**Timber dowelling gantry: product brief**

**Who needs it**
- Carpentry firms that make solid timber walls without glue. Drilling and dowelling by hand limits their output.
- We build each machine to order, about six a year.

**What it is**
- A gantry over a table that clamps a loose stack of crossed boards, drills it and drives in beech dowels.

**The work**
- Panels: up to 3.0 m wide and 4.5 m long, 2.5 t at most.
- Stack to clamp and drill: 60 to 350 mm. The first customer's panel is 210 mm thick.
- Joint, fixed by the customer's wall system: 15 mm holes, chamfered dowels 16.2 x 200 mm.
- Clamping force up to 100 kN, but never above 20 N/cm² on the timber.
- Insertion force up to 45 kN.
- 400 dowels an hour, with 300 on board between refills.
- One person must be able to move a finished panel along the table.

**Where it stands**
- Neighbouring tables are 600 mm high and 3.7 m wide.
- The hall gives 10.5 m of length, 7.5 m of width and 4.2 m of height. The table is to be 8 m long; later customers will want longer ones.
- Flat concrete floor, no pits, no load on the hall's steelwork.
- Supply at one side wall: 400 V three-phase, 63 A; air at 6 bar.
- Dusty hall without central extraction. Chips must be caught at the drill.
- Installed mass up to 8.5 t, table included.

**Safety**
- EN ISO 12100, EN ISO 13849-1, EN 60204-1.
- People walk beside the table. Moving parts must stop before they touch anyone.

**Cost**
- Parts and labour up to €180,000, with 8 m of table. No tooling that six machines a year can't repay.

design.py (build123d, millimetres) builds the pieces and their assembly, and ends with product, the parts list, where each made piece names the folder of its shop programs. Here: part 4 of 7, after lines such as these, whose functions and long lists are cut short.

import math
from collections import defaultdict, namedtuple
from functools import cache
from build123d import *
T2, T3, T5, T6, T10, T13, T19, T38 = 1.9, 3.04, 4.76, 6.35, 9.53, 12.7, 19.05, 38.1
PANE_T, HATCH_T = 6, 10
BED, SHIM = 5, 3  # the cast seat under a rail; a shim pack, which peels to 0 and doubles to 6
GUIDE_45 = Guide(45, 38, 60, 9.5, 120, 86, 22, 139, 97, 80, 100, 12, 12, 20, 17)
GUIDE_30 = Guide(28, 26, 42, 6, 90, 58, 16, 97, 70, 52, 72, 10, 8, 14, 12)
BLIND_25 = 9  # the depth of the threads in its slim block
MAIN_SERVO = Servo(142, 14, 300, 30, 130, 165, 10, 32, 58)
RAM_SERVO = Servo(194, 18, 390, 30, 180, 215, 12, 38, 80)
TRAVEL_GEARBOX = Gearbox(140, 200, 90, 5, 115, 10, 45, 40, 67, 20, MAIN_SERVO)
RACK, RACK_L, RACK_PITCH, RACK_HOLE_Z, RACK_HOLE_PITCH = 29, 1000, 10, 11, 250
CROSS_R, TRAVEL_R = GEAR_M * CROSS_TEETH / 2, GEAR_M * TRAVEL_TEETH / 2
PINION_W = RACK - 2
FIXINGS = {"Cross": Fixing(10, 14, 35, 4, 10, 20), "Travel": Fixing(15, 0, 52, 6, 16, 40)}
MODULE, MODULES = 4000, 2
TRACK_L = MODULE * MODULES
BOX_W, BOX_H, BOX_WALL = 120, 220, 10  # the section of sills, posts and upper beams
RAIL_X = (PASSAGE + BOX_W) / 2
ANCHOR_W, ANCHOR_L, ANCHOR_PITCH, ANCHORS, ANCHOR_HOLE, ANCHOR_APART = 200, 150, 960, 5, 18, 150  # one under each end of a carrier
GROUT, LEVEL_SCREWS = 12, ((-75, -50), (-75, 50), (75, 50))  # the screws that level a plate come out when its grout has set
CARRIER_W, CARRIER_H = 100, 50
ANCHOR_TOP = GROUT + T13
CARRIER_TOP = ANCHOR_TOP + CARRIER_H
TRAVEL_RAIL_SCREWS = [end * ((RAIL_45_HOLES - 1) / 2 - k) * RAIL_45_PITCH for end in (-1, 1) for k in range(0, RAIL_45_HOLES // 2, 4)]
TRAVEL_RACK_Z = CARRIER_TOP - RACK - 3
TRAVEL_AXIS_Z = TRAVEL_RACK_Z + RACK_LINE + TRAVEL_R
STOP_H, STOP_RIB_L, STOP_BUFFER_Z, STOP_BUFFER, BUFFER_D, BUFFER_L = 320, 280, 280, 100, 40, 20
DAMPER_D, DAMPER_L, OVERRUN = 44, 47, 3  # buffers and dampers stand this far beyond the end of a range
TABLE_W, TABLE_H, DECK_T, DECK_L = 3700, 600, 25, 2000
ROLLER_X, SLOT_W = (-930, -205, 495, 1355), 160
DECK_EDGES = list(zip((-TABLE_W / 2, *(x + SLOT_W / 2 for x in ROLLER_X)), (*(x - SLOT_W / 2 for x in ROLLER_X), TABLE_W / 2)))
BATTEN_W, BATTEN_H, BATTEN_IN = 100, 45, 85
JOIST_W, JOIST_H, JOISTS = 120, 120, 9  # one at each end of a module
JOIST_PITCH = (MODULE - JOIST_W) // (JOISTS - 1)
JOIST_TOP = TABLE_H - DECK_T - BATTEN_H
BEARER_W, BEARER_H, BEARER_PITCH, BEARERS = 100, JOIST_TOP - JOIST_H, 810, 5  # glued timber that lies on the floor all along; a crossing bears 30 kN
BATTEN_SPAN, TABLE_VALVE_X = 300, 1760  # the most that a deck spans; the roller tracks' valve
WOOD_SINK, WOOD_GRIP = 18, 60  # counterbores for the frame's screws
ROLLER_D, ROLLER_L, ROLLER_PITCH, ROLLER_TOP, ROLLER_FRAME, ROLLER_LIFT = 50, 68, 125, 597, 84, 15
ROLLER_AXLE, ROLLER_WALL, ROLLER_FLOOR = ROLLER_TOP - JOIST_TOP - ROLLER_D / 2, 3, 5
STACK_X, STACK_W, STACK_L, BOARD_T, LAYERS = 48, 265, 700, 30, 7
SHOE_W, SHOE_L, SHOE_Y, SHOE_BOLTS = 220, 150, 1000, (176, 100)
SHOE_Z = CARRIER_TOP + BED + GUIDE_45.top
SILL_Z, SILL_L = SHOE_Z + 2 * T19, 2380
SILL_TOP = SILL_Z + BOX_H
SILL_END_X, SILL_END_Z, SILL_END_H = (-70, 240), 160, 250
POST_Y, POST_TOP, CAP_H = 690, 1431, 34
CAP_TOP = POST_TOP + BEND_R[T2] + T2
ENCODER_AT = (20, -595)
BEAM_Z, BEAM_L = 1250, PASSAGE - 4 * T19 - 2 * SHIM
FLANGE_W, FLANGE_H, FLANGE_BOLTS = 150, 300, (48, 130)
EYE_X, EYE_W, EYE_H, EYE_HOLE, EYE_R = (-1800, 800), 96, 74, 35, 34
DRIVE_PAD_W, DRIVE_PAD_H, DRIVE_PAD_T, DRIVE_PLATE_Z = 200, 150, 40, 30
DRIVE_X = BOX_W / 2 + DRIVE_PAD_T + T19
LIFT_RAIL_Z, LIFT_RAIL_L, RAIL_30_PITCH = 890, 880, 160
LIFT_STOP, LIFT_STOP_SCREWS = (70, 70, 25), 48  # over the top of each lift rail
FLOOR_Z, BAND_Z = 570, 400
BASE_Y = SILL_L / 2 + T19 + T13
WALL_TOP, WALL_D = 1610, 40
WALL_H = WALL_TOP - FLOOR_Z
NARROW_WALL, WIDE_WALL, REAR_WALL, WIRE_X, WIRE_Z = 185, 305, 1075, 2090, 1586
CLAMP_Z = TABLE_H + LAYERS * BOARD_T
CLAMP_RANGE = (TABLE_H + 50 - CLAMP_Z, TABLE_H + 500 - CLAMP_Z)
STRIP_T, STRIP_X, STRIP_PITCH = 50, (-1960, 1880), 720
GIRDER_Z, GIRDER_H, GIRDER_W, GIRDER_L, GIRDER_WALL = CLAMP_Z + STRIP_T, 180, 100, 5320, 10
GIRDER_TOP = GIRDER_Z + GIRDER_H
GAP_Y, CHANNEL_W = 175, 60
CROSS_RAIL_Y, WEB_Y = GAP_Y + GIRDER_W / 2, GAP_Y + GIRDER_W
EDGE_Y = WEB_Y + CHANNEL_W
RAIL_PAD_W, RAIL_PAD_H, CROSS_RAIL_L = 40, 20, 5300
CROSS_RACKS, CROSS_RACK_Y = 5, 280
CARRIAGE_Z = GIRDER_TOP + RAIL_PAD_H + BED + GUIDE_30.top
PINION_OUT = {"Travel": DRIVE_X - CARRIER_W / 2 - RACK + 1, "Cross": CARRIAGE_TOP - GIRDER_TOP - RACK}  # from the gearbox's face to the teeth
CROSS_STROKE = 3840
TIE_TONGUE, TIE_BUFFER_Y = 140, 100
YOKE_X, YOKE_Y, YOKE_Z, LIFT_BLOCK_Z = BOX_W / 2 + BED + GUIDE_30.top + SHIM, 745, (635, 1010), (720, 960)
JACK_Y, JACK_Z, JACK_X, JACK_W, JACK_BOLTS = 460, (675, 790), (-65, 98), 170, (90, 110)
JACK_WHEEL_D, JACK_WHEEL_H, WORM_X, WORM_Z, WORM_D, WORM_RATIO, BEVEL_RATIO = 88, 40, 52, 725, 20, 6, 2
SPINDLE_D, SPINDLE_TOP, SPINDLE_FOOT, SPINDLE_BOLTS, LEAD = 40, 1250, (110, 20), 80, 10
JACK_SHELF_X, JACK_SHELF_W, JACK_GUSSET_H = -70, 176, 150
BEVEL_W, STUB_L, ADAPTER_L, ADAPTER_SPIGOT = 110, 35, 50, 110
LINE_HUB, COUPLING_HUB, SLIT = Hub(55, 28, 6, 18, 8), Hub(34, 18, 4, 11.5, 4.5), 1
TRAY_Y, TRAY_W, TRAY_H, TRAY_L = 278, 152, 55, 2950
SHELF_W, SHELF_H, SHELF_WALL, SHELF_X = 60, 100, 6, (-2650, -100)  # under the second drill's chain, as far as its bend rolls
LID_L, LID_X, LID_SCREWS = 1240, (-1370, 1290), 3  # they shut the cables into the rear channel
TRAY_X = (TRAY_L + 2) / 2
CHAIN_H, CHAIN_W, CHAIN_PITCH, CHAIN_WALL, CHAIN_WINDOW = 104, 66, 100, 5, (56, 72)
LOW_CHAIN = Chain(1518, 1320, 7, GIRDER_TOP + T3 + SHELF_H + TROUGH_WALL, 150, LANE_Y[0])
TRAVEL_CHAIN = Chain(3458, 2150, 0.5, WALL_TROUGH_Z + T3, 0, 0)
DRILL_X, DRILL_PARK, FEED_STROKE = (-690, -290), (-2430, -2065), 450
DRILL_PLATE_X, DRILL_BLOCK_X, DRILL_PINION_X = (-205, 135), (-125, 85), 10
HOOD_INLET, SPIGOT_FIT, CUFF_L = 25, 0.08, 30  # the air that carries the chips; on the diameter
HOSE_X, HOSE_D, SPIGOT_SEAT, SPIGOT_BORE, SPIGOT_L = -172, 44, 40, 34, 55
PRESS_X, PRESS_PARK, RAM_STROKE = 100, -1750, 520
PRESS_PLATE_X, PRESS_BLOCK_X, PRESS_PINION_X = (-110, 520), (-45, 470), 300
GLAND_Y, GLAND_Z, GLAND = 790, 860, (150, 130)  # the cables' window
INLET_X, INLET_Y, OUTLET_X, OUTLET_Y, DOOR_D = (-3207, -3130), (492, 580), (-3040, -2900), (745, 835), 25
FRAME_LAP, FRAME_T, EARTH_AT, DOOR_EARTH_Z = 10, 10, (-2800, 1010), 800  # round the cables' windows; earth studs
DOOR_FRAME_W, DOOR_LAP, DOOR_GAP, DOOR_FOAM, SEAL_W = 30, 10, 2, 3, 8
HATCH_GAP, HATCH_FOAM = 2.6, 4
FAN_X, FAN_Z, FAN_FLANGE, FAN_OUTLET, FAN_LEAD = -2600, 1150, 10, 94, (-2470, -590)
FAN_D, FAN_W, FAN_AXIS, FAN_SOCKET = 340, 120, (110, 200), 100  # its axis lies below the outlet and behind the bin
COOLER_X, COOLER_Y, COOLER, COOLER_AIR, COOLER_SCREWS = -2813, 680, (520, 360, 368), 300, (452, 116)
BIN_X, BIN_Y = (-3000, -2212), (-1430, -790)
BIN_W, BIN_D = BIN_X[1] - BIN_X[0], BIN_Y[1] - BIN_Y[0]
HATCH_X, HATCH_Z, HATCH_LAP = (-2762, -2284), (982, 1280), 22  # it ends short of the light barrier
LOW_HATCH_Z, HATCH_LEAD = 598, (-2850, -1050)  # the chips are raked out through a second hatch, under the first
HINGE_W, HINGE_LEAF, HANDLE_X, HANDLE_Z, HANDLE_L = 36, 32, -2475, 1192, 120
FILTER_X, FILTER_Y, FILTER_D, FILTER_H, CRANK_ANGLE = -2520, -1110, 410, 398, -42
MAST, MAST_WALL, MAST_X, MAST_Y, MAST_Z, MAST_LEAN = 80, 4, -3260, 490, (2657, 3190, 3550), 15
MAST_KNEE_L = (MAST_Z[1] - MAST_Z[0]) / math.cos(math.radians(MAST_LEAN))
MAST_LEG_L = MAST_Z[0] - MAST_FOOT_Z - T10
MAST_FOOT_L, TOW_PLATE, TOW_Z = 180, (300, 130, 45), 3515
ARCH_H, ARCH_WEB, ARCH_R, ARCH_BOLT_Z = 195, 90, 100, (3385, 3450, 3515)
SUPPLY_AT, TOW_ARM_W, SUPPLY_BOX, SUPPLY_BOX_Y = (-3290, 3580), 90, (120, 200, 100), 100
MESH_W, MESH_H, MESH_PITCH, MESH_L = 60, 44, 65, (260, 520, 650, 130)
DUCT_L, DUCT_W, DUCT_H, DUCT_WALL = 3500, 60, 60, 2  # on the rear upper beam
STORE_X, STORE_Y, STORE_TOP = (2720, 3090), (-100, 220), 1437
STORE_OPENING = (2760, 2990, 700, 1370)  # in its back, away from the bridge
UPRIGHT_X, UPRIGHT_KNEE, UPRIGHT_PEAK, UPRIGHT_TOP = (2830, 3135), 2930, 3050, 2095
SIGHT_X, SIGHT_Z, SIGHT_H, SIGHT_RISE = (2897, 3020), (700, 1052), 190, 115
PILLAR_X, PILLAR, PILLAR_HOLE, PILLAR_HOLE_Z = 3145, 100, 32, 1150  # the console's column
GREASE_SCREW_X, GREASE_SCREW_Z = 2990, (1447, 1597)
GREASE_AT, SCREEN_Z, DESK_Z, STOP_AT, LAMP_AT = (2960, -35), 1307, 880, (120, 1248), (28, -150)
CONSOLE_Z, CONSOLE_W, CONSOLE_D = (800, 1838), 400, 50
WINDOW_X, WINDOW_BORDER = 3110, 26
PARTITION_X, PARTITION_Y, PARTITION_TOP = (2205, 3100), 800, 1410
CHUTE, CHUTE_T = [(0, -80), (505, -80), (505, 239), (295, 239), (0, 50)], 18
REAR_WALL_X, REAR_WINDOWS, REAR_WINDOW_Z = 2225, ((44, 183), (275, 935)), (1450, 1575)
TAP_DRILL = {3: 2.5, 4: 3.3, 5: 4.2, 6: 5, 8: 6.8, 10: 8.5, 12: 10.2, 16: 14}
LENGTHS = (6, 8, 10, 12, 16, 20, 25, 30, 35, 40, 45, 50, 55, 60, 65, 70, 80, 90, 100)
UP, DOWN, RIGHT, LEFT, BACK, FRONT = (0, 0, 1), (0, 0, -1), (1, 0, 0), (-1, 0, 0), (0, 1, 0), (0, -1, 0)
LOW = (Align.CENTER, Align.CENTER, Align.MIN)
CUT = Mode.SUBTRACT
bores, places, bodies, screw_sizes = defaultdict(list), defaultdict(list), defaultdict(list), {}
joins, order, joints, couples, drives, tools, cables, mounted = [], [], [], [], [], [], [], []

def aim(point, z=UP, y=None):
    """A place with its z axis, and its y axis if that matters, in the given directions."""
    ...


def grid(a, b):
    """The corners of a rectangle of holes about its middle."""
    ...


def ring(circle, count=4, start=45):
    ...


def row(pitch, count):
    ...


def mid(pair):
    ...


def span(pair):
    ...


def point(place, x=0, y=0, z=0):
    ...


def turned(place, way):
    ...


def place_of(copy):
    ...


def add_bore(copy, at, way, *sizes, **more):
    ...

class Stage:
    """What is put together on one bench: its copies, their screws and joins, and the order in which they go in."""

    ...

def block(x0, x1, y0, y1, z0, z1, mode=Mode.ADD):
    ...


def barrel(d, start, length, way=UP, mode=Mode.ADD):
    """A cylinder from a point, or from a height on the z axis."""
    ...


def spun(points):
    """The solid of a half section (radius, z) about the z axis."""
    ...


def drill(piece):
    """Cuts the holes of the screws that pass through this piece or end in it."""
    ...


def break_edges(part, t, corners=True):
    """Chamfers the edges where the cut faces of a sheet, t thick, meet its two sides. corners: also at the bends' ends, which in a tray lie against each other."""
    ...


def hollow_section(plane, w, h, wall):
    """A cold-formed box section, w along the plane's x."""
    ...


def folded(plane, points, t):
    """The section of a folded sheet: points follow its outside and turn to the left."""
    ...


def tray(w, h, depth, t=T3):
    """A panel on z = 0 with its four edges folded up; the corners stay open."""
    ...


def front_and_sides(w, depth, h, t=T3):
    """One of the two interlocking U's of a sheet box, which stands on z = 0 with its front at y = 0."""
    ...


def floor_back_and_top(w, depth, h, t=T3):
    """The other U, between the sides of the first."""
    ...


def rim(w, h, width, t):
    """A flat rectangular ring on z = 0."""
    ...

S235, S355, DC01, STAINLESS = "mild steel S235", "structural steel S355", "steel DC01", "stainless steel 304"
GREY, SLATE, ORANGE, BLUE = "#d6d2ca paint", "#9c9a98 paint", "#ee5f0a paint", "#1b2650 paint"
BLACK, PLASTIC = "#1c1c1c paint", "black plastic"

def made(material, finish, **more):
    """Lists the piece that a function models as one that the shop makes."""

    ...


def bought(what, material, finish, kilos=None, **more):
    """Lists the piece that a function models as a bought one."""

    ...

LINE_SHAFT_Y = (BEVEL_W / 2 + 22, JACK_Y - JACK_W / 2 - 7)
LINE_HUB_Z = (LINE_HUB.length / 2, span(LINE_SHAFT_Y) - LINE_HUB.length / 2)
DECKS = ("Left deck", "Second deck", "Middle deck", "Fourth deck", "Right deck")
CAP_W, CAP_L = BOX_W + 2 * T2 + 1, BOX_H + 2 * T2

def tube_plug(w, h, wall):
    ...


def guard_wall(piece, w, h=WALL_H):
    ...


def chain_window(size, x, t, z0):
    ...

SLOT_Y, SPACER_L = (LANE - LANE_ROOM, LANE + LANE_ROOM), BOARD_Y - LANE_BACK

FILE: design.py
def grommet_frame(w, h, r=0):
    with BuildPart() as part:
        with BuildSketch():
            RectangleRounded(w + 2 * FRAME_LAP, h + 2 * FRAME_LAP, 6)
        extrude(amount=FRAME_T)
        for inset, amount, mode in ((0, -T3, Mode.ADD), (1.5, FRAME_T, CUT), (1.5, -T3, CUT)):
            with BuildSketch():
                RectangleRounded(w - 2 * inset, h - 2 * inset, r + 2 - inset)
            extrude(amount=amount, mode=mode)
    return part.part


@bought("cable entry grommet frame with strain relief, 150 x 130", "PA6", PLASTIC)
def make_side_grommet():
    return grommet_frame(*GLAND, 13)


@bought("cable entry grommet frame with strain relief, 140 x 90", "PA6", PLASTIC)
def make_floor_grommet():
    return grommet_frame(span(OUTLET_X), span(OUTLET_Y))


@bought("cable entry grommet frame with strain relief, 77 x 88", "PA6", PLASTIC)
def make_roof_grommet():
    return grommet_frame(span(INLET_X), span(INLET_Y))


COOLER_UNIT = "roof cooling unit 400 V 900 W with thermostat, 2 kW of cooling"


@bought(COOLER_UNIT, "steel", "#c4c3c3 paint", 12)
def make_cooler_hood():
    w, depth, h = COOLER
    with BuildPart() as part:
        Box(w, depth, h, align=LOW)
        fillet(part.edges().filter_by(Axis.Z), 5)
        Box(w - 4, depth - 4, h - 2, align=LOW, mode=CUT)
        for plane, fields, reach in ((Plane.XZ, ((-130, -30), (130, 30)), depth), (Plane.YZ, ((-60, -30),), w)):
            with BuildSketch(plane):
                for x, lean in fields:
                    with Locations((x, h - 120)):
                        with GridLocations(44, 20, 5, 10):
                            Rectangle(40, 8, rotation=lean)
            extrude(amount=reach, mode=CUT)
        drill("Cooler hood")
    return part.part


@bought(COOLER_UNIT, "steel", BLACK, 24)
def make_cooler_core():
    w, depth, h = COOLER
    with BuildPart() as part:
        Box(w - 4, depth - 4, 30, align=LOW)
        Box(w - 30, depth - 30, h - 10, align=LOW)
        for x in row(COOLER_SCREWS[0], 2):
            barrel(14, (x, 2 - depth / 2, COOLER_SCREWS[1]), 15, BACK)  # bosses for the hood's screws
        drill("Cooler core")
    return part.part


@bought("air service unit with filter, regulator, gauges and dump valve 24 V", "aluminium", "#d9d6d0 paint", 3.5)
def make_air_unit():
    with BuildPart() as part:
        Box(280, 300, 6, align=LOW)
        for x in (-90, -25, 40):
            block(x - 28, x + 28, -95, -20, 6, 110)
            barrel(42, (x, -95, 70), 55, FRONT)
        block(-110, 60, 45, 85, 6, 90)
        barrel(34, (-70, 85, 70), 70, BACK)
        for y in (-50, 62):
            barrel(50, (-25, y, 90), 60)  # gauges
        drill("Air unit")
    return part.part


HATCH_W, HATCH_H = span(HATCH_X), span(HATCH_Z)
HATCHES = {"hatch": aim((mid(HATCH_X), BIN_Y[0], mid(HATCH_Z)), FRONT, UP), "low hatch": aim((mid(HATCH_X), BIN_Y[0], LOW_HATCH_Z + HATCH_H / 2), FRONT, DOWN)}


@made(DC01, "#c9c2b6 paint")
def make_bin_front():
    with BuildPart() as part:
        front_and_sides(BIN_W, BIN_D, WALL_H)
        for place in HATCHES.values():
            with BuildSketch(Plane(Pos(-mid(BIN_X), -BIN_Y[0], -FLOOR_Z) * place)):
                RectangleRounded(HATCH_W - 2 * HATCH_LAP, HATCH_H - 2 * HATCH_LAP, 15)
            extrude(amount=-T3, mode=CUT)
        break_edges(part, T3)
        drill("Bin front")
    return part.part


@made(DC01, "#c9c2b6 paint")
def make_bin_back():
    with BuildPart() as part:
        floor_back_and_top(BIN_W, BIN_D, WALL_H)
        barrel(FILTER_D - 110, (FILTER_X - mid(BIN_X), FILTER_Y - BIN_Y[0], WALL_H), T3, DOWN, CUT)
        barrel(FAN_OUTLET, (FAN_X - mid(BIN_X), BIN_D, FAN_Z - FLOOR_Z), T3, FRONT, CUT)
        break_edges(part, T3)
        drill("Bin back")
    return part.part


@made("PC", "clear")
def make_hatch():
    with BuildPart() as part:
        Box(HATCH_W, HATCH_H, HATCH_T, align=LOW)
        fillet(part.edges().filter_by(Axis.Z), 8)
        drill("Hatch")
    return part.part


@bought("self-adhesive foam seal 8 x 4", "foam", "black rubber")
def make_hatch_seal():
    return rim(HATCH_W - 4, HATCH_H - 4, SEAL_W, HATCH_FOAM)


# A hinge's pin lies along x; its fixed leaf lies on z = 0 toward -y, its moving leaf on the pane toward +y.
HINGE, DOOR_HINGE, CATCH = "cranked torque hinge 36 x 64, 2 N m", "flat torque hinge 36 x 64, 2 N m", "turn latch with detents and a ramped button, 300 N"
LEAF_T, PIN_UP, HATCH_OUT = 4, 7.5, HATCH_GAP + HATCH_T
CATCH_H, CATCH_PIVOT, CATCH_REACH, CATCH_FOOT = HATCH_OUT + 7, 13, 35, 5


def hinge_leaf(piece, side, crank):
    with BuildPart() as part:
        block(-HINGE_W / 2, HINGE_W / 2, *sorted((side * 6, side * HINGE_LEAF)), crank * (side > 0), crank + LEAF_T)
        for x, w in [(-5.9, 11.8)] if side > 0 else [(-HINGE_W / 2, 12), (6, 12)]:
            barrel(10, (x, 0, crank + PIN_UP), w, RIGHT)
            block(x, x + w, *sorted((0, side * 8)), crank, crank + LEAF_T)
        barrel(4.04 if side > 0 else 4, (-HINGE_W / 2, 0, crank + PIN_UP), HINGE_W, RIGHT, CUT if side > 0 else Mode.ADD)
        drill(piece)
    return part.part


@bought(HINGE, "zinc", BLACK)
def make_hatch_hinge_base():
    return hinge_leaf("Hatch hinge base", -1, HATCH_OUT)


@bought(HINGE, "zinc", BLACK)
def make_hatch_hinge_leaf():
    return hinge_leaf("Hatch hinge leaf", 1, HATCH_OUT)


@bought(DOOR_HINGE, "zinc", BLACK)
def make_door_hinge_base():
    return hinge_leaf("Door hinge base", -1, 0)


@bought(DOOR_HINGE, "zinc", BLACK)
def make_door_hinge_leaf():
    return hinge_leaf("Door hinge leaf", 1, 0)


@bought(CATCH, "zinc", BLACK)
def make_catch_body():
    """Its pivot is the z axis; the pane lies toward -y."""
    with BuildPart() as part:
        Box(38, 18, CATCH_FOOT, align=LOW)
        barrel(14, 0, HATCH_OUT - 0.05)
        barrel(5, 0, CATCH_H + 0.05)
        barrel(9, CATCH_H + 0.05, 2)
        drill("Catch body")
    return part.part


@bought(CATCH, "zinc", BLACK)
def make_catch_striker():
    """The button; ramps on its sides draw the pane on to the seal."""
    with BuildPart() as part:
        block(-6, 6, -CATCH_REACH, 7, HATCH_OUT, CATCH_H)
        chamfer(part.edges().filter_by(Axis.Y).group_by(Axis.Z)[0], 2)
        barrel(5.1, 0, CATCH_H, mode=CUT)
    return part.part


@bought("coded safety switch 24 V for a guard, two channels", "PBT-GF30", "#c81e14 plastic", 0.05)
def make_hatch_switch():
    """It lies on z = 0 behind the wall; its head reaches through the opening, toward +x, to the pane."""
    with BuildPart() as part:
        block(-HATCH_LAP - 16, 18, -15, 15, -14, 0)
        block(2, 18, -8, 8, 0, T3 + HATCH_GAP - 1)
        drill("Hatch switch")
    return part.part


@bought("bow handle with brass inserts, 120 between its screws", "PA6-GF30", PLASTIC)
def make_handle():
    with BuildPart() as part:
        with BuildSketch(Plane.XZ) as bow:
            Trapezoid(HANDLE_L + 22, 40, 75, align=(Align.CENTER, Align.MIN))
            fillet(bow.vertices().group_by(Axis.Y)[-1], 12)
            Trapezoid(HANDLE_L - 22, 28, 75, align=(Align.CENTER, Align.MIN), mode=CUT)
        extrude(amount=11, both=True)
        drill("Handle")
    return part.part


CARTRIDGE = "filter cartridge 410 x 400 in a mesh sleeve, with cleaning crank"


@bought(CARTRIDGE, "steel", "#8c837b steel", 7)
def make_filter_cartridge():
    r = FILTER_D / 2
    with BuildPart() as part:
        barrel(FILTER_D - 4, 0, FILTER_H - 10)
        barrel(FILTER_D + 44, 0, 4)
        barrel(2 * r - 110, 0, FILTER_H, mode=CUT)
        drill("Filter cartridge")
    return part.part


@bought(CARTRIDGE, "steel", BLACK, 2)
def make_filter_lid():
    r, z = FILTER_D / 2, FILTER_H + 20
    with BuildPart() as part:
        barrel(FILTER_D, FILTER_H - 10, 10)
        barrel(28, FILTER_H, 28)
        with BuildLine(Plane.XZ):
            FilletPolyline((-r + 20, z), (r + 25, z), (r + 25, z - 90), radius=30)
        with BuildSketch(Plane.YZ.offset(-r + 20)):
            with Locations((0, z)):
                Circle(6)
        sweep()
        barrel(24, (r + 25, 0, z - 80), 100, DOWN)  # grip
    return part.part


@bought("high-pressure radial chip fan 400 V 1500 W, 5 kPa, with two hose sockets", "steel", SLATE, 24)
def make_chip_fan():
    """The outlet's flange lies on z = 0. The hoses screw into the eye, on +y; the rim blows into the bin."""
    x, z = FAN_AXIS
    with BuildPart() as part:
        Box(220, 220, FAN_FLANGE, align=LOW)
        barrel(FAN_OUTLET + 6, 0, z)
        barrel(FAN_D, (x, -FAN_W / 2, z), FAN_W, BACK)
        barrel(156, (x, -FAN_W / 2, z), 130, FRONT)  # motor
        barrel(110, (x, 0, z), FAN_SOCKET + CUFF_L, BACK)  # suction neck
        barrel(FAN_D - 8, (x, 4 - FAN_W / 2, z), FAN_W - 8, BACK, CUT)
        barrel(FAN_OUTLET, 0, z, mode=CUT)
        barrel(100, (x, 0, z), FAN_SOCKET, BACK, CUT)
        for w in row(HOSE_D + 2, 2):
            barrel(HOSE_D, (x, FAN_SOCKET, z + w), CUFF_L, BACK, CUT)
        drill("Chip fan")
    return part.part


MAST_MITRE = MAST_LEAN / 2


def mast_tube(piece, length, start, end):
    """A length of the mast's section up from z = 0, its ends mitred about y."""
    with BuildPart() as part:
        extrude(hollow_section(Plane.XY.offset(-MAST), MAST, MAST, MAST_WALL), amount=length + 2 * MAST)
        for z, angle, keep in ((0, start, Keep.TOP), (length, end, Keep.BOTTOM)):
            split(bisect_by=Plane((0, 0, z), z_dir=(math.sin(math.radians(angle)), 0, math.cos(math.radians(angle)))), keep=keep)
        drill(piece)
    return part.part


@made(S235, "#b9b6b0 paint")
def make_mast_leg():
    return mast_tube("Mast leg", MAST_LEG_L, 0, MAST_MITRE)


@made(S235, "#b9b6b0 paint")
def make_mast_knee():
    return mast_tube("Mast knee", MAST_KNEE_L, -MAST_MITRE, -MAST_MITRE)


@made(S235, "#b9b6b0 paint")
def make_mast_head():
    return mast_tube("Mast head", MAST_Z[2] - MAST_Z[1], MAST_MITRE, 0)


@made(S235, "#b9b6b0 paint")
def make_mast_arch():
    """One on each side of the two heads; it hangs from z = 0."""
    with BuildPart() as part:
        with BuildSketch(Plane.YZ):
            RectangleRounded(2 * (MAST_Y + MAST / 2 - MAST_WALL), ARCH_H, 8, align=(Align.CENTER, Align.MAX))
            with Locations((0, -ARCH_WEB)):
                RectangleRounded(2 * MAST_Y - MAST, 2 * ARCH_H, ARCH_R, align=(Align.CENTER, Align.MAX), mode=CUT)
        extrude(amount=T5 / 2, both=True)
        break_edges(part, T5)
        drill("Mast arch")
    return part.part


@made(S235, "#b9b6b0 paint")
def make_mast_foot():
    with BuildPart() as part:
        Box(MAST, MAST_FOOT_L, T10, align=LOW)
        Hole(10)  # vent
        drill("Mast foot")
    return part.part


@made(S235, "#b8b2aa paint")
def make_mast_pad():
    with BuildPart() as part:
        Box(MAST, MAST_FOOT_L, T13, align=LOW)
        drill("Mast pad")
    return part.part


@made(S235, "#b9b6b0 paint")
def make_tow_plate():
    w, h, lip = TOW_PLATE
    with BuildPart() as part:
        extrude(folded(Plane.YZ, [(lip, h), (0, h), (0, 0)], T5), amount=-w)
        drill("Tow plate")
    return part.part


@made(S235, "#b9b6b0 paint")
def make_tow_arm():
    """Its origin lies on the moving end of the gantry's chain."""
    with BuildPart() as part:
        block(0, T10, -TOW_ARM_W / 2, TOW_ARM_W / 2, -CHAIN_H / 2 - 4, TOW_Z + TOW_PLATE[1] / 4 - TRAVEL_CHAIN.z)
        fillet(part.edges().filter_by(Axis.X), 6)
        chain_window(TRAVEL_CHAIN, 0, T10, TRAVEL_CHAIN.z)
        drill("Tow arm")
    return part.part


@bought("mains inlet plug 400 V 63 A, five poles, in a metal housing", "aluminium", SLATE, 0.6)
def make_supply_inlet():
    with BuildPart() as part:
        Box(130, 56, 4, align=LOW)
        Box(96, 56, 56, align=LOW)
        barrel(33, (-66, 0, 30), 132, RIGHT)  # gland and socket mouth
        drill("Supply inlet")
    return part.part


@bought("ribbed tube plug 80 x 80", "LDPE", "#b9b6b0 plastic")
def make_mast_plug():
    return tube_plug(MAST, MAST, MAST_WALL)


def mesh_tray(piece, length):
    """It lies along x on z = 0, open toward +z."""
    with BuildPart() as part:
        for x in row(MESH_PITCH, length // MESH_PITCH + 1):
            block(x - 2, x + 2, -MESH_W / 2, MESH_W / 2, 0, MESH_H)
        block(-length, length, 4 - MESH_W / 2, MESH_W / 2 - 4, 4, MESH_H, CUT)
        for y in (-MESH_W / 2, MESH_W / 2 - 4):
            for z in (0, MESH_H - 4):
                block(-length / 2, length / 2, y, y + 4, z, z + 4)
        for x in row(length - MESH_PITCH, 2):
            block(x - 12, x + 12, -MESH_W / 2, MESH_W / 2, 0, 2)  # fixing clips
        drill(piece)
    return part.part


@bought("mesh cable tray 60 x 50, 130 long", "steel", "zinc steel")
def make_head_mesh_tray():
    return mesh_tray("Head mesh tray", MESH_L[3])


@bought("mesh cable tray 60 x 50, 260 long", "steel", "zinc steel")
def make_short_mesh_tray():
    return mesh_tray("Short mesh tray", MESH_L[0])


@bought("mesh cable tray 60 x 50, 520 long", "steel", "zinc steel")
def make_knee_mesh_tray():
    return mesh_tray("Knee mesh tray", MESH_L[1])


@bought("mesh cable tray 60 x 50, 650 long", "steel", "zinc steel")
def make_long_mesh_tray():
    return mesh_tray("Long mesh tray", MESH_L[2])


# ---------------------------------------------------------------- right platform: dowel store and console

STORE = (span(STORE_X), span(STORE_Y), STORE_TOP - FLOOR_Z)


@made(DC01, "#c2bfba paint")
def make_store_front():
    with BuildPart() as part:
        front_and_sides(*STORE)
        break_edges(part, T3)
        drill("Store front")
    return part.part


@made(DC01, "#c2bfba paint")
def make_store_back():
    with BuildPart() as part:
        floor_back_and_top(*STORE)
        x0, x1, z0, z1 = STORE_OPENING
        with BuildSketch(Plane.XZ.offset(-STORE[1])):
            with Locations(((x0 + x1) / 2 - mid(STORE_X), (z0 + z1) / 2 - FLOOR_Z)):
                RectangleRounded(x1 - x0, z1 - z0, 20)
        extrude(amount=T3, mode=CUT)  # the spare dowels are reached from the safety mat
        break_edges(part, T3)
        drill("Store back")
    return part.part


@bought("document pocket 100 x 115", "aluminium", "aluminium")
def make_document_pocket():
    with BuildPart() as part:
        Box(100, 115, 12, align=LOW)
        block(-46, 46, -53, 58, 2, 12, CUT)
        drill("Document pocket")
    return part.part


@made(S235, "#c9c7c4 paint")
def make_upright():
    (x0, x1), (a, b) = UPRIGHT_X, SIGHT_X
    outline = [(x0, FLOOR_Z), (x1, FLOOR_Z), (x1, UPRIGHT_TOP), (UPRIGHT_PEAK, UPRIGHT_TOP), (UPRIGHT_KNEE, STORE_TOP), (x0, STORE_TOP)]
    with BuildPart() as part:
        with BuildSketch(Plane.XZ):
            Polygon(*[(x - x0, z - FLOOR_Z) for x, z in outline], align=None)
        extrude(amount=T5)
        with BuildSketch(Plane.XZ) as sights:
            with Locations(*[(a - x0, z - FLOOR_Z) for z in SIGHT_Z]):
                Polygon((0, 0), (b - a, SIGHT_RISE), (b - a, SIGHT_RISE + SIGHT_H), (0, SIGHT_H), align=None)
            fillet(sights.vertices(), 10)
        extrude(amount=T5, mode=CUT)
        break_edges(part, T5)
        drill("Upright")
    return part.part


@made("PC", "#1e1a16 plastic")
def make_sight_pane():
    with BuildPart() as part:
        block(0, STORE_X[1] - 10 - UPRIGHT_X[0], -PANE_T, 0, 0, STORE_TOP - FLOOR_Z - 4)
        drill("Sight pane")
    return part.part


@made(S235, "#c9c7c4 paint")
def make_console_column():
    with BuildPart() as part:
        extrude(hollow_section(Plane.XY, PILLAR, PILLAR, MAST_WALL), amount=UPRIGHT_TOP - FLOOR_Z - T10)
        drill("Console column")
    return part.part


@made(S235, "#c9c7c4 paint")
def make_column_foot():
    with BuildPart() as part:
        block(-PILLAR / 2, PILLAR / 2, -PILLAR / 2, PILLAR, 0, T10)
        Hole(PILLAR_HOLE / 2)  # for the console's cables
        drill("Column foot")
    return part.part


@bought("ribbed tube plug 100 x 100", "LDPE", "#c9c7c4 plastic")
def make_column_plug():
    return tube_plug(PILLAR, PILLAR, MAST_WALL)


@made(DC01, "#c9c7c4 paint")
def make_console_back():
    with BuildPart() as part:
        tray(CONSOLE_W, span(CONSOLE_Z), CONSOLE_D)
        break_edges(part, T3, corners=False)
        drill("Console back")
    return part.part


def wedge(piece, side_view, w):
    with BuildPart() as part:
        with BuildSketch(Plane.XZ) as side:
            Polygon(*side_view, align=None)
            fillet(side.vertices().filter_by(lambda v: v.X > 1), 6)
        extrude(amount=w / 2, both=True)
        drill(piece)
    return part.part


@bought("touch panel 24 inch 24 V 40 W, upright in a tilted housing", "aluminium", "#2a2826 paint", 9)
def make_touch_panel():
    return wedge("Touch panel", [(0, 0), (40, 0), (88, 530), (0, 530)], CONSOLE_W - 20)


@bought("keyboard desk 24 V with start keys", "aluminium", "#c9c7c4 paint", 4)
def make_keyboard_desk():
    return wedge("Keyboard desk", [(0, 0), (105, 0), (105, 60), (25, 310), (0, 310)], CONSOLE_W - 20)


STOP_STATION, SIGNAL = "emergency stop station, two contacts, 24 V", "signal tower 24 V 5 W, four lamps"


@bought(STOP_STATION, "PC", "#e8c820 plastic", 0.15)
def make_stop_box():
    with BuildPart() as part:
        Box(72, 72, 45, align=LOW)
        fillet(part.edges().filter_by(Axis.Z), 6)
        drill("Stop box")
    return part.part


@bought(STOP_STATION, "PC", "#c81e14 plastic", 0.03)
def make_stop_button():
    with BuildPart() as part:
        add(spun([(0, 45), (12, 45), (12, 58), (20, 60), (20, 66), (12, 72), (0, 73)]))
    return part.part


def lamp_tier(k):
    with BuildPart() as part:
        barrel(44, 20 + 58 * k, 58)
        if not k:
            barrel(44, 0, 20)
            drill("Red lamp")
    return part.part


@bought(SIGNAL, "PC", "#c81e14 plastic", 0.12)
def make_red_lamp():
    return lamp_tier(0)


@bought(SIGNAL, "PC", "#2c9a3a plastic", 0.06)
def make_green_lamp():
    return lamp_tier(1)


@bought(SIGNAL, "PC", "#1e78c8 plastic", 0.06)
def make_blue_lamp():
    return lamp_tier(2)


@bought(SIGNAL, "PC", "#f08a14 plastic", 0.06)
def make_amber_lamp():
    return lamp_tier(3)


WINDOW_Y = (T3 + SPACER_L - BASE_Y, STORE_Y[0] - PANE_T - T5)


@made(S235, GREY)
def make_window_frame():
    with BuildPart() as part:
        with BuildSketch(Plane.YZ):
            Rectangle(span(WINDOW_Y), WALL_H)
            RectangleRounded(span(WINDOW_Y) - 2 * WINDOW_BORDER, WALL_H - 2 * WINDOW_BORDER, 8, mode=CUT)
        extrude(amount=T10)
        break_edges(part, T10)
        drill("Window frame")
    return part.part


@made("PC", "clear")
def make_window_pane():
    with BuildPart() as part:
        Box(PANE_T, span(WINDOW_Y) - 8, WALL_H - 8, align=(Align.MIN, Align.CENTER, Align.CENTER))
        drill("Window pane")
    return part.part


@made(DC01, "#aaa7a2 paint")
def make_partition():
    return guard_wall("Partition", span(PARTITION_X), PARTITION_TOP - FLOOR_Z)


@made("plywood", "#c99a5c wood")
def make_chute_board():
    with BuildPart() as part:
        with BuildSketch():
            Polygon(*CHUTE, align=None)
        extrude(amount=CHUTE_T)
        drill("Chute board")
    return part.part


@made(DC01, GREY)
def make_rear_wall():
    with BuildPart() as part:
        tray(REAR_WALL, WALL_H, WALL_D)
        for x0, x1 in REAR_WINDOWS:
            block(REAR_WALL / 2 - x1, REAR_WALL / 2 - x0, *(z - FLOOR_Z - WALL_H / 2 for z in REAR_WINDOW_Z), 0, T3, CUT)
        break_edges(part, T3, corners=False)
        drill("Rear wall")
    return part.part


@made(DC01, "#aaa7a2 paint")
def make_rear_infill():
    with BuildPart() as part:
        Box(REAR_WALL, WALL_TOP - REAR_WINDOW_Z[0] + 40, T3, align=(Align.CENTER, Align.MAX, Align.MIN))
        break_edges(part, T3)
        drill("Rear infill")
    return part.part


GREASE_PUMP = "central grease pump 24 V 30 W with 2 l reservoir and four metering outlets"


@bought(GREASE_PUMP, "aluminium", "#2a2220 paint", 3.5)
def make_grease_pump():
    with BuildPart() as part:
        Box(120, 120, 12, align=LOW)
        barrel(100, 12, 190)
        block(-60, 60, -50, 50, 202, 305)
        x = GREASE_SCREW_X - GREASE_AT[0]
        block(x - 10, x + 10, STORE_Y[0] - PANE_T - GREASE_AT[1], -30, 1, 180)  # wall bracket
        drill("Grease pump")
    return part.part


@bought(GREASE_PUMP, "PA6", "#e8c820 plastic", 0.03)
def make_grease_cap():
    with BuildPart() as part:
        barrel(44, (15, -50, 228), 18, FRONT)
    return part.part


@bought("draw-wire encoder 24 V for the bridge's height", "aluminium", "#b9b6b2 aluminium", 0.7)
def make_height_encoder():
    with BuildPart() as part:
        block(-24, 24, -25, 25, 0, 135)
        block(-42, -24, -18, 18, 80, 125)
        for z in (35, 108):
            barrel(38, (0, -25, z), 8, FRONT)
        drill("Height encoder")
    return part.part


# ---------------------------------------------------------------- layout: where each copy stands, how it is fastened, and in what order

HALF_TURN = Rot(0, 0, 180)
SIDES = {"right": Pos(RAIL_X, 0, 0), "left": HALF_TURN * Pos(RAIL_X, 0, 0)}
HANDS = {-1: "Right hand", 1: "Left hand"}  # by the end of a side frame
TRAVEL = TRACK_L / 2 - BASE_Y - STOP_BUFFER - 8
# The heads share two rails, in this order: where each stands, and where it parks on the left
HEADS = {"drill 1": (DRILL_X[0], DRILL_PARK[0]), "drill 2": (DRILL_X[1], DRILL_PARK[1]), "press": (PRESS_X, PRESS_PARK)}
HEAD_RANGES = {name: (park - x, park - x + CROSS_STROKE) for name, (x, park) in HEADS.items()}
site = Stage("site", "floor")


def guide(stage, piece, size, place, seats, into, wall=None, bed=None):
    """A rail, screwed down at its seats; into gives the copy under each screw. bed: the piece that is cast between them."""
    normal, spots = turned(place, UP), [point(place, x, 0, size.h - size.sink) for x in seats]
    hosts = dict.fromkeys(into(spot) for spot in spots)
    under = [(stage.pour(bed, place * Pos(0, 0, -BED), hosts), BED)] if bed else []
    rail = stage.put(piece, place, normal, 100)
    for copy in hosts:
        stage.screws(size.screw, [spot for spot in spots if into(spot) == copy], -normal, [(rail, size.h - size.sink), *under], copy, wall, sink=(size.sink_d, size.sink))
    return rail


def along_rail(length, pitch):
    return row(pitch, int((length - 40) // pitch) + 1)


def run_on(stage, piece, place, length, seats, body):
    """Blocks, slid on over the rail's +x end."""
    return [stage.put(piece, place * Pos(x, 0, 0), turned(place, RIGHT), length / 2 - x + 150, body) for x in sorted(seats)]


def on_blocks(stage, blocks, size, plate, t, body=None, shims=()):
    """Screws a plate to guide blocks, through a shim on each if there are any."""
    for k, name in enumerate(blocks):
        place, through = stage.frame.inverse() * place_of(name), [(plate, t), *[(copy, SHIM) for copy in shims[k : k + 1]]]
        grip = sum(part for _, part in through)
        seat = {"wall": size.flange} if size.block_w > size.body_w else {"blind": BLIND_25, "length": max(n for n in LENGTHS if n < grip + BLIND_25)}
        stage.screws(size.thread, [point(place, x, y, size.top + grip) for x, y in grid(size.along, size.across)], turned(place, DOWN), through, name, body=body, **seat)


def rack(stage, place, into, wall=None):
    name = stage.put("Rack", place, turned(place, BACK), 100)
    stage.screws(8, [point(place, x, RACK - 9, RACK_HOLE_Z) for x in row(RACK_HOLE_PITCH, RACK_L // RACK_HOLE_PITCH)], turned(place, FRONT), [(name, RACK - 9)], into, wall, sink=(14, 9))
    return name


def buffer(stage, at, way, into, wall=None, piece="Buffer", d=8, body=None):
    """wall: its thread goes right through."""
    stage.put(piece, aim(at, way), way, 40, body)
    add_bore(into, point(stage.frame, *at), -turned(stage.frame, way), TAP_DRILL[d], wall or 2.5 * d, d, wall or 2 * d, not wall)


def servo(stage, kind, size, place, rotor_body, into, through=(), wall=None):
    """A servo on its flange; place is that of its flange's face."""
    ahead = turned(place, UP)
    motor, rotor = stage.unit(place, {f"{kind} servo": None, f"{kind} rotor": rotor_body}, -ahead, size.shaft_l + 30)
    stage.screws(size.screw, [point(place, x, y, -size.flange) for x, y in ring(size.circle)], ahead, [(motor, size.flange), *through], into, wall, singly=size is RAM_SERVO)
    return motor, rotor


def pinion_drive(stage, name, kind, size, motor_kind, place, plate, plugs, slide, rack_copy, pitch_r, sense, rating):
    """Gearbox, servo and pinion of a rack axis; place is the gearbox's face, with +y toward the rack."""
    ahead = turned(place, UP)
    pinion_body, rotor_body = f"{name} pinion", f"{name} rotor"
    flange = aim(point(place, 0, 0, -size.length), ahead, plugs)
    parts = [stage.copy(f"{kind} gearbox", place), stage.copy(f"{kind} sun", flange, rotor_body), stage.copy(f"{kind} output", place, pinion_body)]
    case, sun, output = stage.step(parts, -ahead, size.shaft_l + 30)
    stage.screws(size.screw, [point(place, x, y, T19) for x, y in ring(size.circle)], -ahead, [(plate, T19)], case)
    wheel = stage.put(f"{kind} pinion", place * Pos(0, 0, PINION_OUT[kind]), ahead, 70, pinion_body)
    fixing = FIXINGS[kind]
    seat = PINION_OUT[kind] + PINION_W - fixing.sunk  # the shaft ends short of it
    washer = stage.put(f"{kind} end washer", place * Pos(0, 0, seat), ahead, 30, pinion_body)
    stage.screws(fixing.screw, [point(place, 0, 0, seat + fixing.washer_t)], -ahead, [(washer, fixing.washer_t), (None, seat - size.shaft_l)], output, length=fixing.screw_l, body=pinion_body)
    motor, rotor = servo(stage, motor_kind, size.servo, flange, rotor_body, case)
    for body in (pinion_body, rotor_body):
        stage.joint(body, "hinge", stage.body, place.position, ahead)
    couples.append({"follows": pinion_body, "drive": slide, "ratio": sense * math.degrees(1 / pitch_r), "between": [wheel, rack_copy], "unit": True})
    couples.append({"follows": rotor_body, "drive": pinion_body, "ratio": size.ratio, "between": [sun, output], "unit": True})
    drives.append({"joint": slide, "by": [motor, rotor], **rating, "brake": True})
    return motor


def grout(plates):
    """Levels anchor plates on three screws each, and fills the gap under them."""
    for plate in plates:
        for x, y in LEVEL_SCREWS:
            add_bore(plate, point(place_of(plate), x, y, T13), Vector(DOWN), TAP_DRILL[12], T13, 12, T13)
        mounted.extend([plate, site.pour("Grout pad", site.frame.inverse() * place_of(plate) * Pos(0, 0, -GROUT), [plate])])


def lay_track(side):
    """Returns the blocks and the rack under the pinion."""
    site.frame, carriers = SIDES[side], []
    for y in row(MODULE, MODULES):
        bench = site.beside(f"{side} carrier {len(carriers) + 1}")
        carriers.append(bench.put("Rail carrier", Pos(0, y, ANCHOR_TOP)))
        plates = [bench.put("Anchor plate", Pos(0, y + v, GROUT), DOWN, 50, weld=carriers[-1]) for v in row(ANCHOR_PITCH, ANCHORS)]
        site.take(bench)
        grout(plates)
    under = lambda spot: carriers[int((spot.Y + TRACK_L / 2) // MODULE)]
    place = Pos(0, 0, CARRIER_TOP + BED) * Rot(0, 0, 90)
    guide(site, "Travel rail", GUIDE_45, place, [y + v for y in row(MODULE, MODULES) for v in TRAVEL_RAIL_SCREWS], under, bed="Travel bed")
    blocks = run_on(site, "Travel block", place, TRACK_L, (-SHOE_Y, SHOE_Y), "travel")
    racks = [rack(site, aim((CARRIER_W / 2, y, TRAVEL_RACK_Z), UP, RIGHT), under(Vector(0, y))) for y in row(RACK_L, TRACK_L // RACK_L)]
    for end, carrier in ((-1, carriers[0]), (1, carriers[-1])):
        bench, place = site.beside(f"{side} stop {end}"), Pos(0, end * (TRACK_L + T19) / 2, ANCHOR_TOP) * Rot(0, 0, 90 - 90 * end)
        stop = bench.put("End stop", place)
        rib = bench.put("Stop rib", place * Pos(0, T19 / 2, 0), (0, end, 0), 50, weld=stop)
        plate = bench.put("Anchor plate", place * Pos(0, T19 / 2 + STOP_RIB_L + 10 - ANCHOR_L / 2, -T13), DOWN, 50, weld=rib)
        site.take(bench, (0, end, 0), 50)
        site.screws(12, [(x, end * (TRACK_L / 2 + T19), ANCHOR_TOP + CARRIER_H / 2) for x in row(CARRIER_W - 40, 2)], (0, -end, 0), [(stop, T19)], carrier)
        grout([plate])
        buffer(site, (0, end * TRACK_L / 2, STOP_BUFFER_Z), (0, -end, 0), stop, T19, "Track buffer", 12)
    return blocks, racks[len(racks) // 2]


TABLE_VALVE = aim((TABLE_VALVE_X, TRACK_L / 2, JOIST_TOP - JOIST_H / 2), BACK, UP)

def build_table():
    site.frame, stations = Pos(), row(JOIST_PITCH, JOISTS)
    for y in row(MODULE, MODULES):
        bearers = {x: site.put("Bearer", Pos(x, y, 0)) for x in row(BEARER_PITCH, BEARERS)}
        mounted.extend(bearers.values())  # they stand on the floor by the table's weight
        joists = {v: site.put("Joist", Pos(0, y + v, BEARER_H)) for v in stations}
        for k, (v, joist) in enumerate(joists.items()):
            for x in list(bearers)[:: BEARERS - 1 if k % 4 else 1]:  # every fourth joist is screwed to all bearers, the others to the outer two
                site.screws(8, [(x, y + v, BEARER_H + WOOD_GRIP)], DOWN, [(joist, WOOD_GRIP)], bearers[x], kind="WOOD", length=100, sink=(WOOD_SINK, JOIST_H - WOOD_GRIP))
        for x in ROLLER_X:
            name = f"rollers {len(places['Roller track']) + 1}"
            track, rail = site.unit(Pos(x, y, JOIST_TOP), {"Roller track": None, "Roller rail": name})
            for v in (stations[2], stations[-3]):
                site.screws(6, [(x, y + v, JOIST_TOP + ROLLER_FLOOR)], DOWN, [(track, ROLLER_FLOOR)], joists[v], kind="WOOD", length=40)
            site.joint(name, "slide", "floor", (x, y, JOIST_TOP), UP, (0, ROLLER_LIFT))
            drives.append({"joint": name, "by": [track, rail], "rated": 8000, "peak": 8000, "speed": 15})
        for piece, (x0, x1) in zip(DECKS, DECK_EDGES):
            bays = math.ceil((reach := x1 - x0 - 2 * BATTEN_IN) / BATTEN_SPAN)
            battens = {x: site.put("Batten", Pos(x, y, JOIST_TOP)) for x in ((x0 + x1) / 2 + u for u in row(round(reach / bays), bays + 1))}
            for end in (-1, 1):
                board = site.put(piece, Pos((x0 + x1) / 2, y + end * DECK_L / 2, TABLE_H - DECK_T) * Rot(0, 0, 90 - 90 * end))
                for x, batten in battens.items():
                    for v in (end * JOIST_PITCH, end * stations[-1]):
                        site.screws(6, [(x, y + v, TABLE_H)], DOWN, [(board, DECK_T), (batten, BATTEN_H)], joists[v], kind="WOOD", length=100)
    valve = site.put("Table valve", TABLE_VALVE, BACK, 60)
    site.screws(5, [point(TABLE_VALVE, u, 0, 6) for u in row(60, 2)], FRONT, [(valve, 6)], joists[max(joists)], kind="WOOD", length=35)
    under = [f"Middle deck-{k + 1}" for k, place in enumerate(places["Middle deck"]) if abs(place.position.Y) < DECK_L]
    site.put("Board stack", Pos(STACK_X, 0, TABLE_H), rests=under)


Frame = namedtuple("Frame", "ends posts pads jack_pads blocks motor")


def build_side_frame(side, blocks, rack_copy):
    bench, site.frame = Stage(f"{side} side frame", "travel", SIDES[side]), SIDES[side]
    sill = bench.put("Sill", Pos(0, 0, SILL_Z + BOX_H / 2))
    feet = [bench.put("Sill foot", Pos(0, y, SILL_Z - T19), DOWN, 50, weld=sill) for y in (-SHOE_Y, SHOE_Y)]
    ends = [bench.put("Sill end", Pos(0, end * (SILL_L + T19) / 2, SILL_END_Z), (0, end, 0), 50, weld=sill) for end in (-1, 1)]
    pad = bench.put("Drive pad", Pos(BOX_W / 2 + DRIVE_PAD_T / 2, 0, SILL_Z + BOX_H / 2), RIGHT, 50, weld=sill)
    posts = [bench.put("Post", Pos(0, y, SILL_TOP), weld=sill) for y in (-POST_Y, POST_Y)]
    jack_pads = [bench.put("Jack pad", Pos(0, y, SILL_TOP), weld=sill) for y in (-JACK_Y, JACK_Y)]
    pads = [bench.put("Post pad", Pos(-(BOX_W + T19) / 2, y, BEAM_Z), LEFT, 50, weld=post) for y, post in zip((-POST_Y, POST_Y), posts)]
    lift_blocks = []
    for y, post in zip((-POST_Y, POST_Y), posts):
        place = aim((BOX_W / 2 + BED, y, LIFT_RAIL_Z), RIGHT, FRONT)
        guide(bench, "Lift rail", GUIDE_30, place, along_rail(LIFT_RAIL_L, RAIL_30_PITCH), lambda spot: post, BOX_WALL, "Lift bed")
        lift_blocks += run_on(bench, "Guide block", place, LIFT_RAIL_L, [z - LIFT_RAIL_Z for z in LIFT_BLOCK_Z], "clamp")
    plate = bench.put("Drive plate", Pos(DRIVE_X, 0, TRAVEL_AXIS_Z), RIGHT, 50)
    bench.screws(12, [(DRIVE_X, y, SILL_Z + BOX_H / 2 + z) for y, z in grid(DRIVE_PAD_W - 40, DRIVE_PAD_H - 50)], LEFT, [(plate, T19)], pad)
    rating = {"rated": 6000, "peak": 15000, "speed": 750}
    motor = pinion_drive(bench, f"{side} travel", "Travel", TRAVEL_GEARBOX, "Main", aim((DRIVE_X, 0, TRAVEL_AXIS_Z), LEFT, DOWN), plate, UP, "travel", rack_copy, TRAVEL_R, 1 if side == "right" else -1, rating)
    shoes = [site.put("Shoe", Pos(0, y, SHOE_Z), body="travel") for y in (-SHOE_Y, SHOE_Y)]
    for shoe, name in zip(shoes, blocks):
        on_blocks(site, [name], GUIDE_45, shoe, T19, "travel")
    site.take(bench, travel=1500)
    for y, foot, shoe in zip((-SHOE_Y, SHOE_Y), feet, shoes):
        site.screws(12, [(u, y + v, SILL_Z) for u, v in grid(*SHOE_BOLTS)], DOWN, [(foot, T19)], shoe, T19, body="travel")
    return Frame(ends, posts, pads, jack_pads, lift_blocks, motor)


def build_lift_drive(side, bench, yoke, shelves):
    """Two jacks on one line shaft, a bevel gearbox and the servo. Returns the spindles and the servo."""
    line, shaft_body, rotor_body = bench.beside(f"{side} line"), f"{side} line shaft", f"{side} clamp rotor"
    place, flange = Pos(WORM_X, 0, WORM_Z), aim((YOKE_X + T19 + ADAPTER_L, 0, WORM_Z), LEFT, BACK if side == "right" else FRONT)
    case, shaft = line.step([line.copy("Bevel gearbox", place), line.copy("Bevel shaft", place, shaft_body)])
    jacks, spindles = [], []
    for end, word in ((-1, "first"), (1, "second")):
        link = line.put("Line shaft", aim((WORM_X, end * LINE_SHAFT_Y[0], WORM_Z), (0, end, 0)), (0, end, 0), 60, shaft_body, clamp=shaft)
        wheel_body = f"{side} {word} jack"
        jack, _, wheel, worm, spindle = line.unit(Pos(0, end * JACK_Y, WORM_Z), {"Jack": None, "Jack tube": None, "Jack wheel": wheel_body, "Jack worm": shaft_body, "Jack spindle": "travel"}, (0, end, 0), 60)
        line.clamp_screws(link, LINE_HUB, LINE_HUB_Z, shaft_body)
        joins.append([link, worm, "clamp"])
        line.joint(wheel_body, "hinge", "clamp", (0, end * JACK_Y, WORM_Z), UP)
        couples.append({"follows": wheel_body, "drive": "clamp", "ratio": 360 / LEAD, "between": [wheel, spindle], "unit": True})
        jacks.append(jack)
        spindles.append(spindle)
    line.joint(shaft_body, "hinge", "clamp", (WORM_X, 0, WORM_Z), BACK)
    line.joint(rotor_body, "hinge", "clamp", (WORM_X, 0, WORM_Z), RIGHT)
    couples.append({"follows": shaft_body, "drive": wheel_body, "ratio": WORM_RATIO, "between": [worm, wheel], "unit": True})
    bench.take(line, DOWN, 900)
    for end, jack, shelf in zip((-1, 1), jacks, shelves):
        bench.screws(12, [(x, end * JACK_Y + y, JACK_Z[1] + T19) for x, y in grid(*JACK_BOLTS)], DOWN, [(shelf, T19)], jack, then=[(-JACK_W - 40, 0, 0)])
    adapter, hub = bench.unit(flange, {"Motor adapter": None, "Bevel input": rotor_body}, RIGHT, 150)
    couples.append({"follows": rotor_body, "drive": shaft_body, "ratio": BEVEL_RATIO, "between": [hub, shaft], "unit": True})
    motor, rotor = servo(bench, "Main", MAIN_SERVO, flange, rotor_body, case, [(adapter, ADAPTER_L), (yoke, T19)], 22)
    # The motors' torque is set for 20 N/cm2 under the strips: 17 kN on the stack as drawn, the full 100 kN only where the highest pressure measured allows it
    drives.append({"joint": "clamp", "by": [motor, rotor], "rated": 50000, "peak": 100000, "speed": 41, "brake": True})
    return spindles, motor


Bridge = namedtuple("Bridge", "yokes motors blocks racks trays shelf trough")


def build_bridge(frames):
    bench = Stage("bridge", "clamp")
    girders = [bench.put("Girder", Pos(0, -CROSS_RAIL_Y, GIRDER_Z + GIRDER_H / 2))]
    ties = [bench.put("End tie", turn * Pos(GIRDER_L / 2, 0, GIRDER_Z), turned(turn, RIGHT), 50, weld=girders[0]) for turn in (Pos(), HALF_TURN)]
    girders.append(bench.put("Girder", Pos(0, CROSS_RAIL_Y, GIRDER_Z + GIRDER_H / 2), weld=ties))
    channels = [bench.put(piece, turn * Pos(0, -WEB_Y, GIRDER_Z + GIRDER_H / 2) * Rot(90, 0, 0), weld=girder) for piece, turn, girder in zip(("Front channel", "Rear channel"), (Pos(), HALF_TURN), girders)]  # plug welds and stitch seams
    pads = [bench.put("Rail pad", Pos(0, y, GIRDER_TOP), weld=girder) for y, girder in zip((-CROSS_RAIL_Y, CROSS_RAIL_Y), girders)]  # each is then drilled through its own rail
    yokes, shelves = {}, {}
    for side, bench.frame in SIDES.items():
        yokes[side] = bench.put("Lift yoke", Pos(YOKE_X, 0, WORM_Z), DOWN, weld=girders + channels)
        shelves[side] = [bench.put("Jack shelf", Pos(0, y, JACK_Z[1]), LEFT, 50, weld=yokes[side]) for y in (-JACK_Y, JACK_Y)]
        for y, shelf in zip((-JACK_Y, JACK_Y), shelves[side]):
            for v in row(JACK_SHELF_W - T13, 2):
                bench.put("Jack gusset", Pos(0, y + v, JACK_Z[1] + T19), weld=[shelf, yokes[side]])
    bench.frame = Pos()
    trays = [bench.put("Chain tray", Pos(x, TRAY_Y, GIRDER_TOP), weld=channels[1]) for x in (-TRAY_X, TRAY_X)]
    shelf = bench.put("Chain shelf", Pos(mid(SHELF_X), LOW_CHAIN.lane, GIRDER_TOP + T3 + SHELF_H / 2), weld=trays[0])
    trough = bench.put("Shelf trough", Pos(mid(SHELF_X), LOW_CHAIN.lane, GIRDER_TOP + T3 + SHELF_H), weld=shelf)  # stitch seams
    for x in LID_X:
        place = aim((x, EDGE_Y, GIRDER_Z + GIRDER_H / 2), BACK, UP)
        lid = bench.put("Channel lid", place, BACK, 200)
        bench.screws(4, [point(place, u, v, T2) for u in row((LID_L - 80) / (LID_SCREWS - 1), LID_SCREWS) for v in row(GIRDER_H - GIRDER_WALL, 2)], FRONT, [(lid, T2)], channels[1], kind="ISO7380")
    blocks = defaultdict(list)
    seats = [(x + u, f"drill {k + 1}") for k, x in enumerate(DRILL_X) for u in DRILL_BLOCK_X] + [(PRESS_X + u, "press") for u in PRESS_BLOCK_X]
    for y, pad in zip((-CROSS_RAIL_Y, CROSS_RAIL_Y), pads):
        place = Pos(0, y, GIRDER_TOP + RAIL_PAD_H + BED)
        guide(bench, "Cross rail", GUIDE_30, place, along_rail(CROSS_RAIL_L, RAIL_30_PITCH), lambda spot: pad, bed="Cross bed")
        for x, body in seats:
            blocks[body] += run_on(bench, "Guide block", place, GIRDER_L, [x], body)
    racks = [rack(bench, aim((x, -CROSS_RACK_Y, GIRDER_TOP), FRONT, UP), channels[0], GIRDER_WALL) for x in row(RACK_L, CROSS_RACKS)]
    for end, tie, piece in zip((1, -1), ties, ("Damper", "Buffer")):  # two dampers take the press's 220 J
        for y in (-TIE_BUFFER_Y, TIE_BUFFER_Y):
            buffer(bench, (end * GIRDER_L / 2, y, CARRIAGE_Z + T19 / 2), (-end, 0, 0), tie, T13, piece)
    for end, girder in zip((-1, 1), girders):
        strip = bench.put("Pressure strip", Pos(mid(STRIP_X), end * (GAP_Y + EDGE_Y) / 2, CLAMP_Z) * Rot(0, 0, 90 + 90 * end), DOWN, 100)
        bench.screws(8, [(mid(STRIP_X) + x, end * CROSS_RAIL_Y, CLAMP_Z) for x in row(STRIP_PITCH, 6)], UP, [(strip, STRIP_T)], girder, GIRDER_WALL, "ISO10642", 60)
    spindles, motors = {}, {}
    for side, bench.frame in SIDES.items():
        spindles[side], motors[side] = build_lift_drive(side, bench, yokes[side], shelves[side])
    site.frame = Pos()
    site.take(bench, travel=1200)
    for side, site.frame in SIDES.items():
        seats = [site.frame.inverse() * place_of(name) * Pos(0, 0, GUIDE_30.top) for name in frames[side].blocks]
        shims = [site.put("Yoke shim", seat, (0, math.copysign(1, seat.position.Y), 0), 150, "clamp") for seat in seats]  # peeled to the gap that is found
        on_blocks(site, frames[side].blocks, GUIDE_30, yokes[side], T19, "clamp", shims)
        (out, _, high), z = LIFT_STOP, YOKE_Z[1] + CLAMP_RANGE[1] + OVERRUN + DAMPER_L
        for y, post in zip((-POST_Y, POST_Y), frames[side].posts):
            stop = site.put("Lift stop", Pos((BOX_W + out) / 2, y, z), RIGHT, 100, "travel")
            site.screws(8, [(BOX_W / 2 + out, y + v, z + high / 2) for v in row(LIFT_STOP_SCREWS, 2)], LEFT, [(stop, out)], post, BOX_WALL, body="travel")
            buffer(site, (YOKE_X + T19 / 2, y, z), DOWN, stop, piece="Damper", body="travel")
        for y, spindle, pad in zip((-JACK_Y, JACK_Y), spindles[side], frames[side].jack_pads):
            for u, v in ring(SPINDLE_BOLTS):
                site.screws(12, [(u, y + v, SILL_TOP + T19 + SPINDLE_FOOT[1])], DOWN, [(spindle, SPINDLE_FOOT[1])], pad, T19, body="travel", then=[(0, v, 0), (800, 0, 0)])
    site.frame = Pos()
    site.joint("travel", "slide", "floor", (RAIL_X, 0, SHOE_Z), BACK, (-TRAVEL, TRAVEL), after={"clamp": 100})
    site.joint("clamp", "slide", "travel", (RAIL_X + YOKE_X, POST_Y, LIFT_BLOCK_Z[0]), UP, CLAMP_RANGE)
    return Bridge(yokes, motors, blocks, racks, trays, shelf, trough)


def bolt_in_upper_beams(frames):
    site.body = "travel"
    for k, y in enumerate((-POST_Y, POST_Y)):
        bench = site.beside(f"upper beam {k + 1}")
        beam = bench.put("Upper beam", Pos(0, y, BEAM_Z))
        flanges = [bench.put("Beam flange", Pos(end * (BEAM_L + T19) / 2, y, BEAM_Z) * Rot(0, 0, 90 - 90 * end), (end, 0, 0), 50, weld=beam) for end in (1, -1)]
        for x in EYE_X if y < 0 else ():
            bench.put("Lifting eye", Pos(x, y, BEAM_Z + BOX_H / 2), weld=beam)
        if y > 0:
            bench.put("Cable duct", Pos(0, y + (BOX_W + DUCT_W) / 2, BEAM_Z), BACK, 50, weld=beam)  # stitch seams
        site.take(bench)
        for end, flange, pad in zip((1, -1), flanges, (frames["right"].pads[k], frames["left"].pads[1 - k])):
            pack = site.put("Beam shim", aim((end * (BEAM_L / 2 + T19), y, BEAM_Z), (end, 0, 0), UP), UP, 350)
            site.screws(16, [(end * BEAM_L / 2, y + v, BEAM_Z + z) for v in row(FLANGE_BOLTS[0], 3) for z in (-FLANGE_BOLTS[1], FLANGE_BOLTS[1])], (end, 0, 0), [(flange, T19), (pack, SHIM)], pad, T19)
    for side, site.frame in SIDES.items():
        for end, post in zip((-1, 1), frames[side].posts):
            bench = site.beside(f"{side} cap {post}")
            cap = bench.put("Post cap", aim((0, end * POST_Y, CAP_TOP), DOWN, BACK))
            if (side, end) == ("right", -1):
                encoder = bench.put("Height encoder", Pos(*ENCODER_AT, CAP_TOP))
                bench.screws(4, [(ENCODER_AT[0] + x, ENCODER_AT[1] - 12, CAP_TOP - T2) for x in (-14, 14)], UP, [(cap, T2)], encoder, kind="ISO7380")
            site.take(bench, travel=100)
            for face in (-1, 1):
                site.screws(6, [(0, end * POST_Y + face * CAP_L / 2, POST_TOP - 18)], (0, -face, 0), [(cap, T2)], post, BOX_WALL, "ISO7380")
    site.frame = Pos()
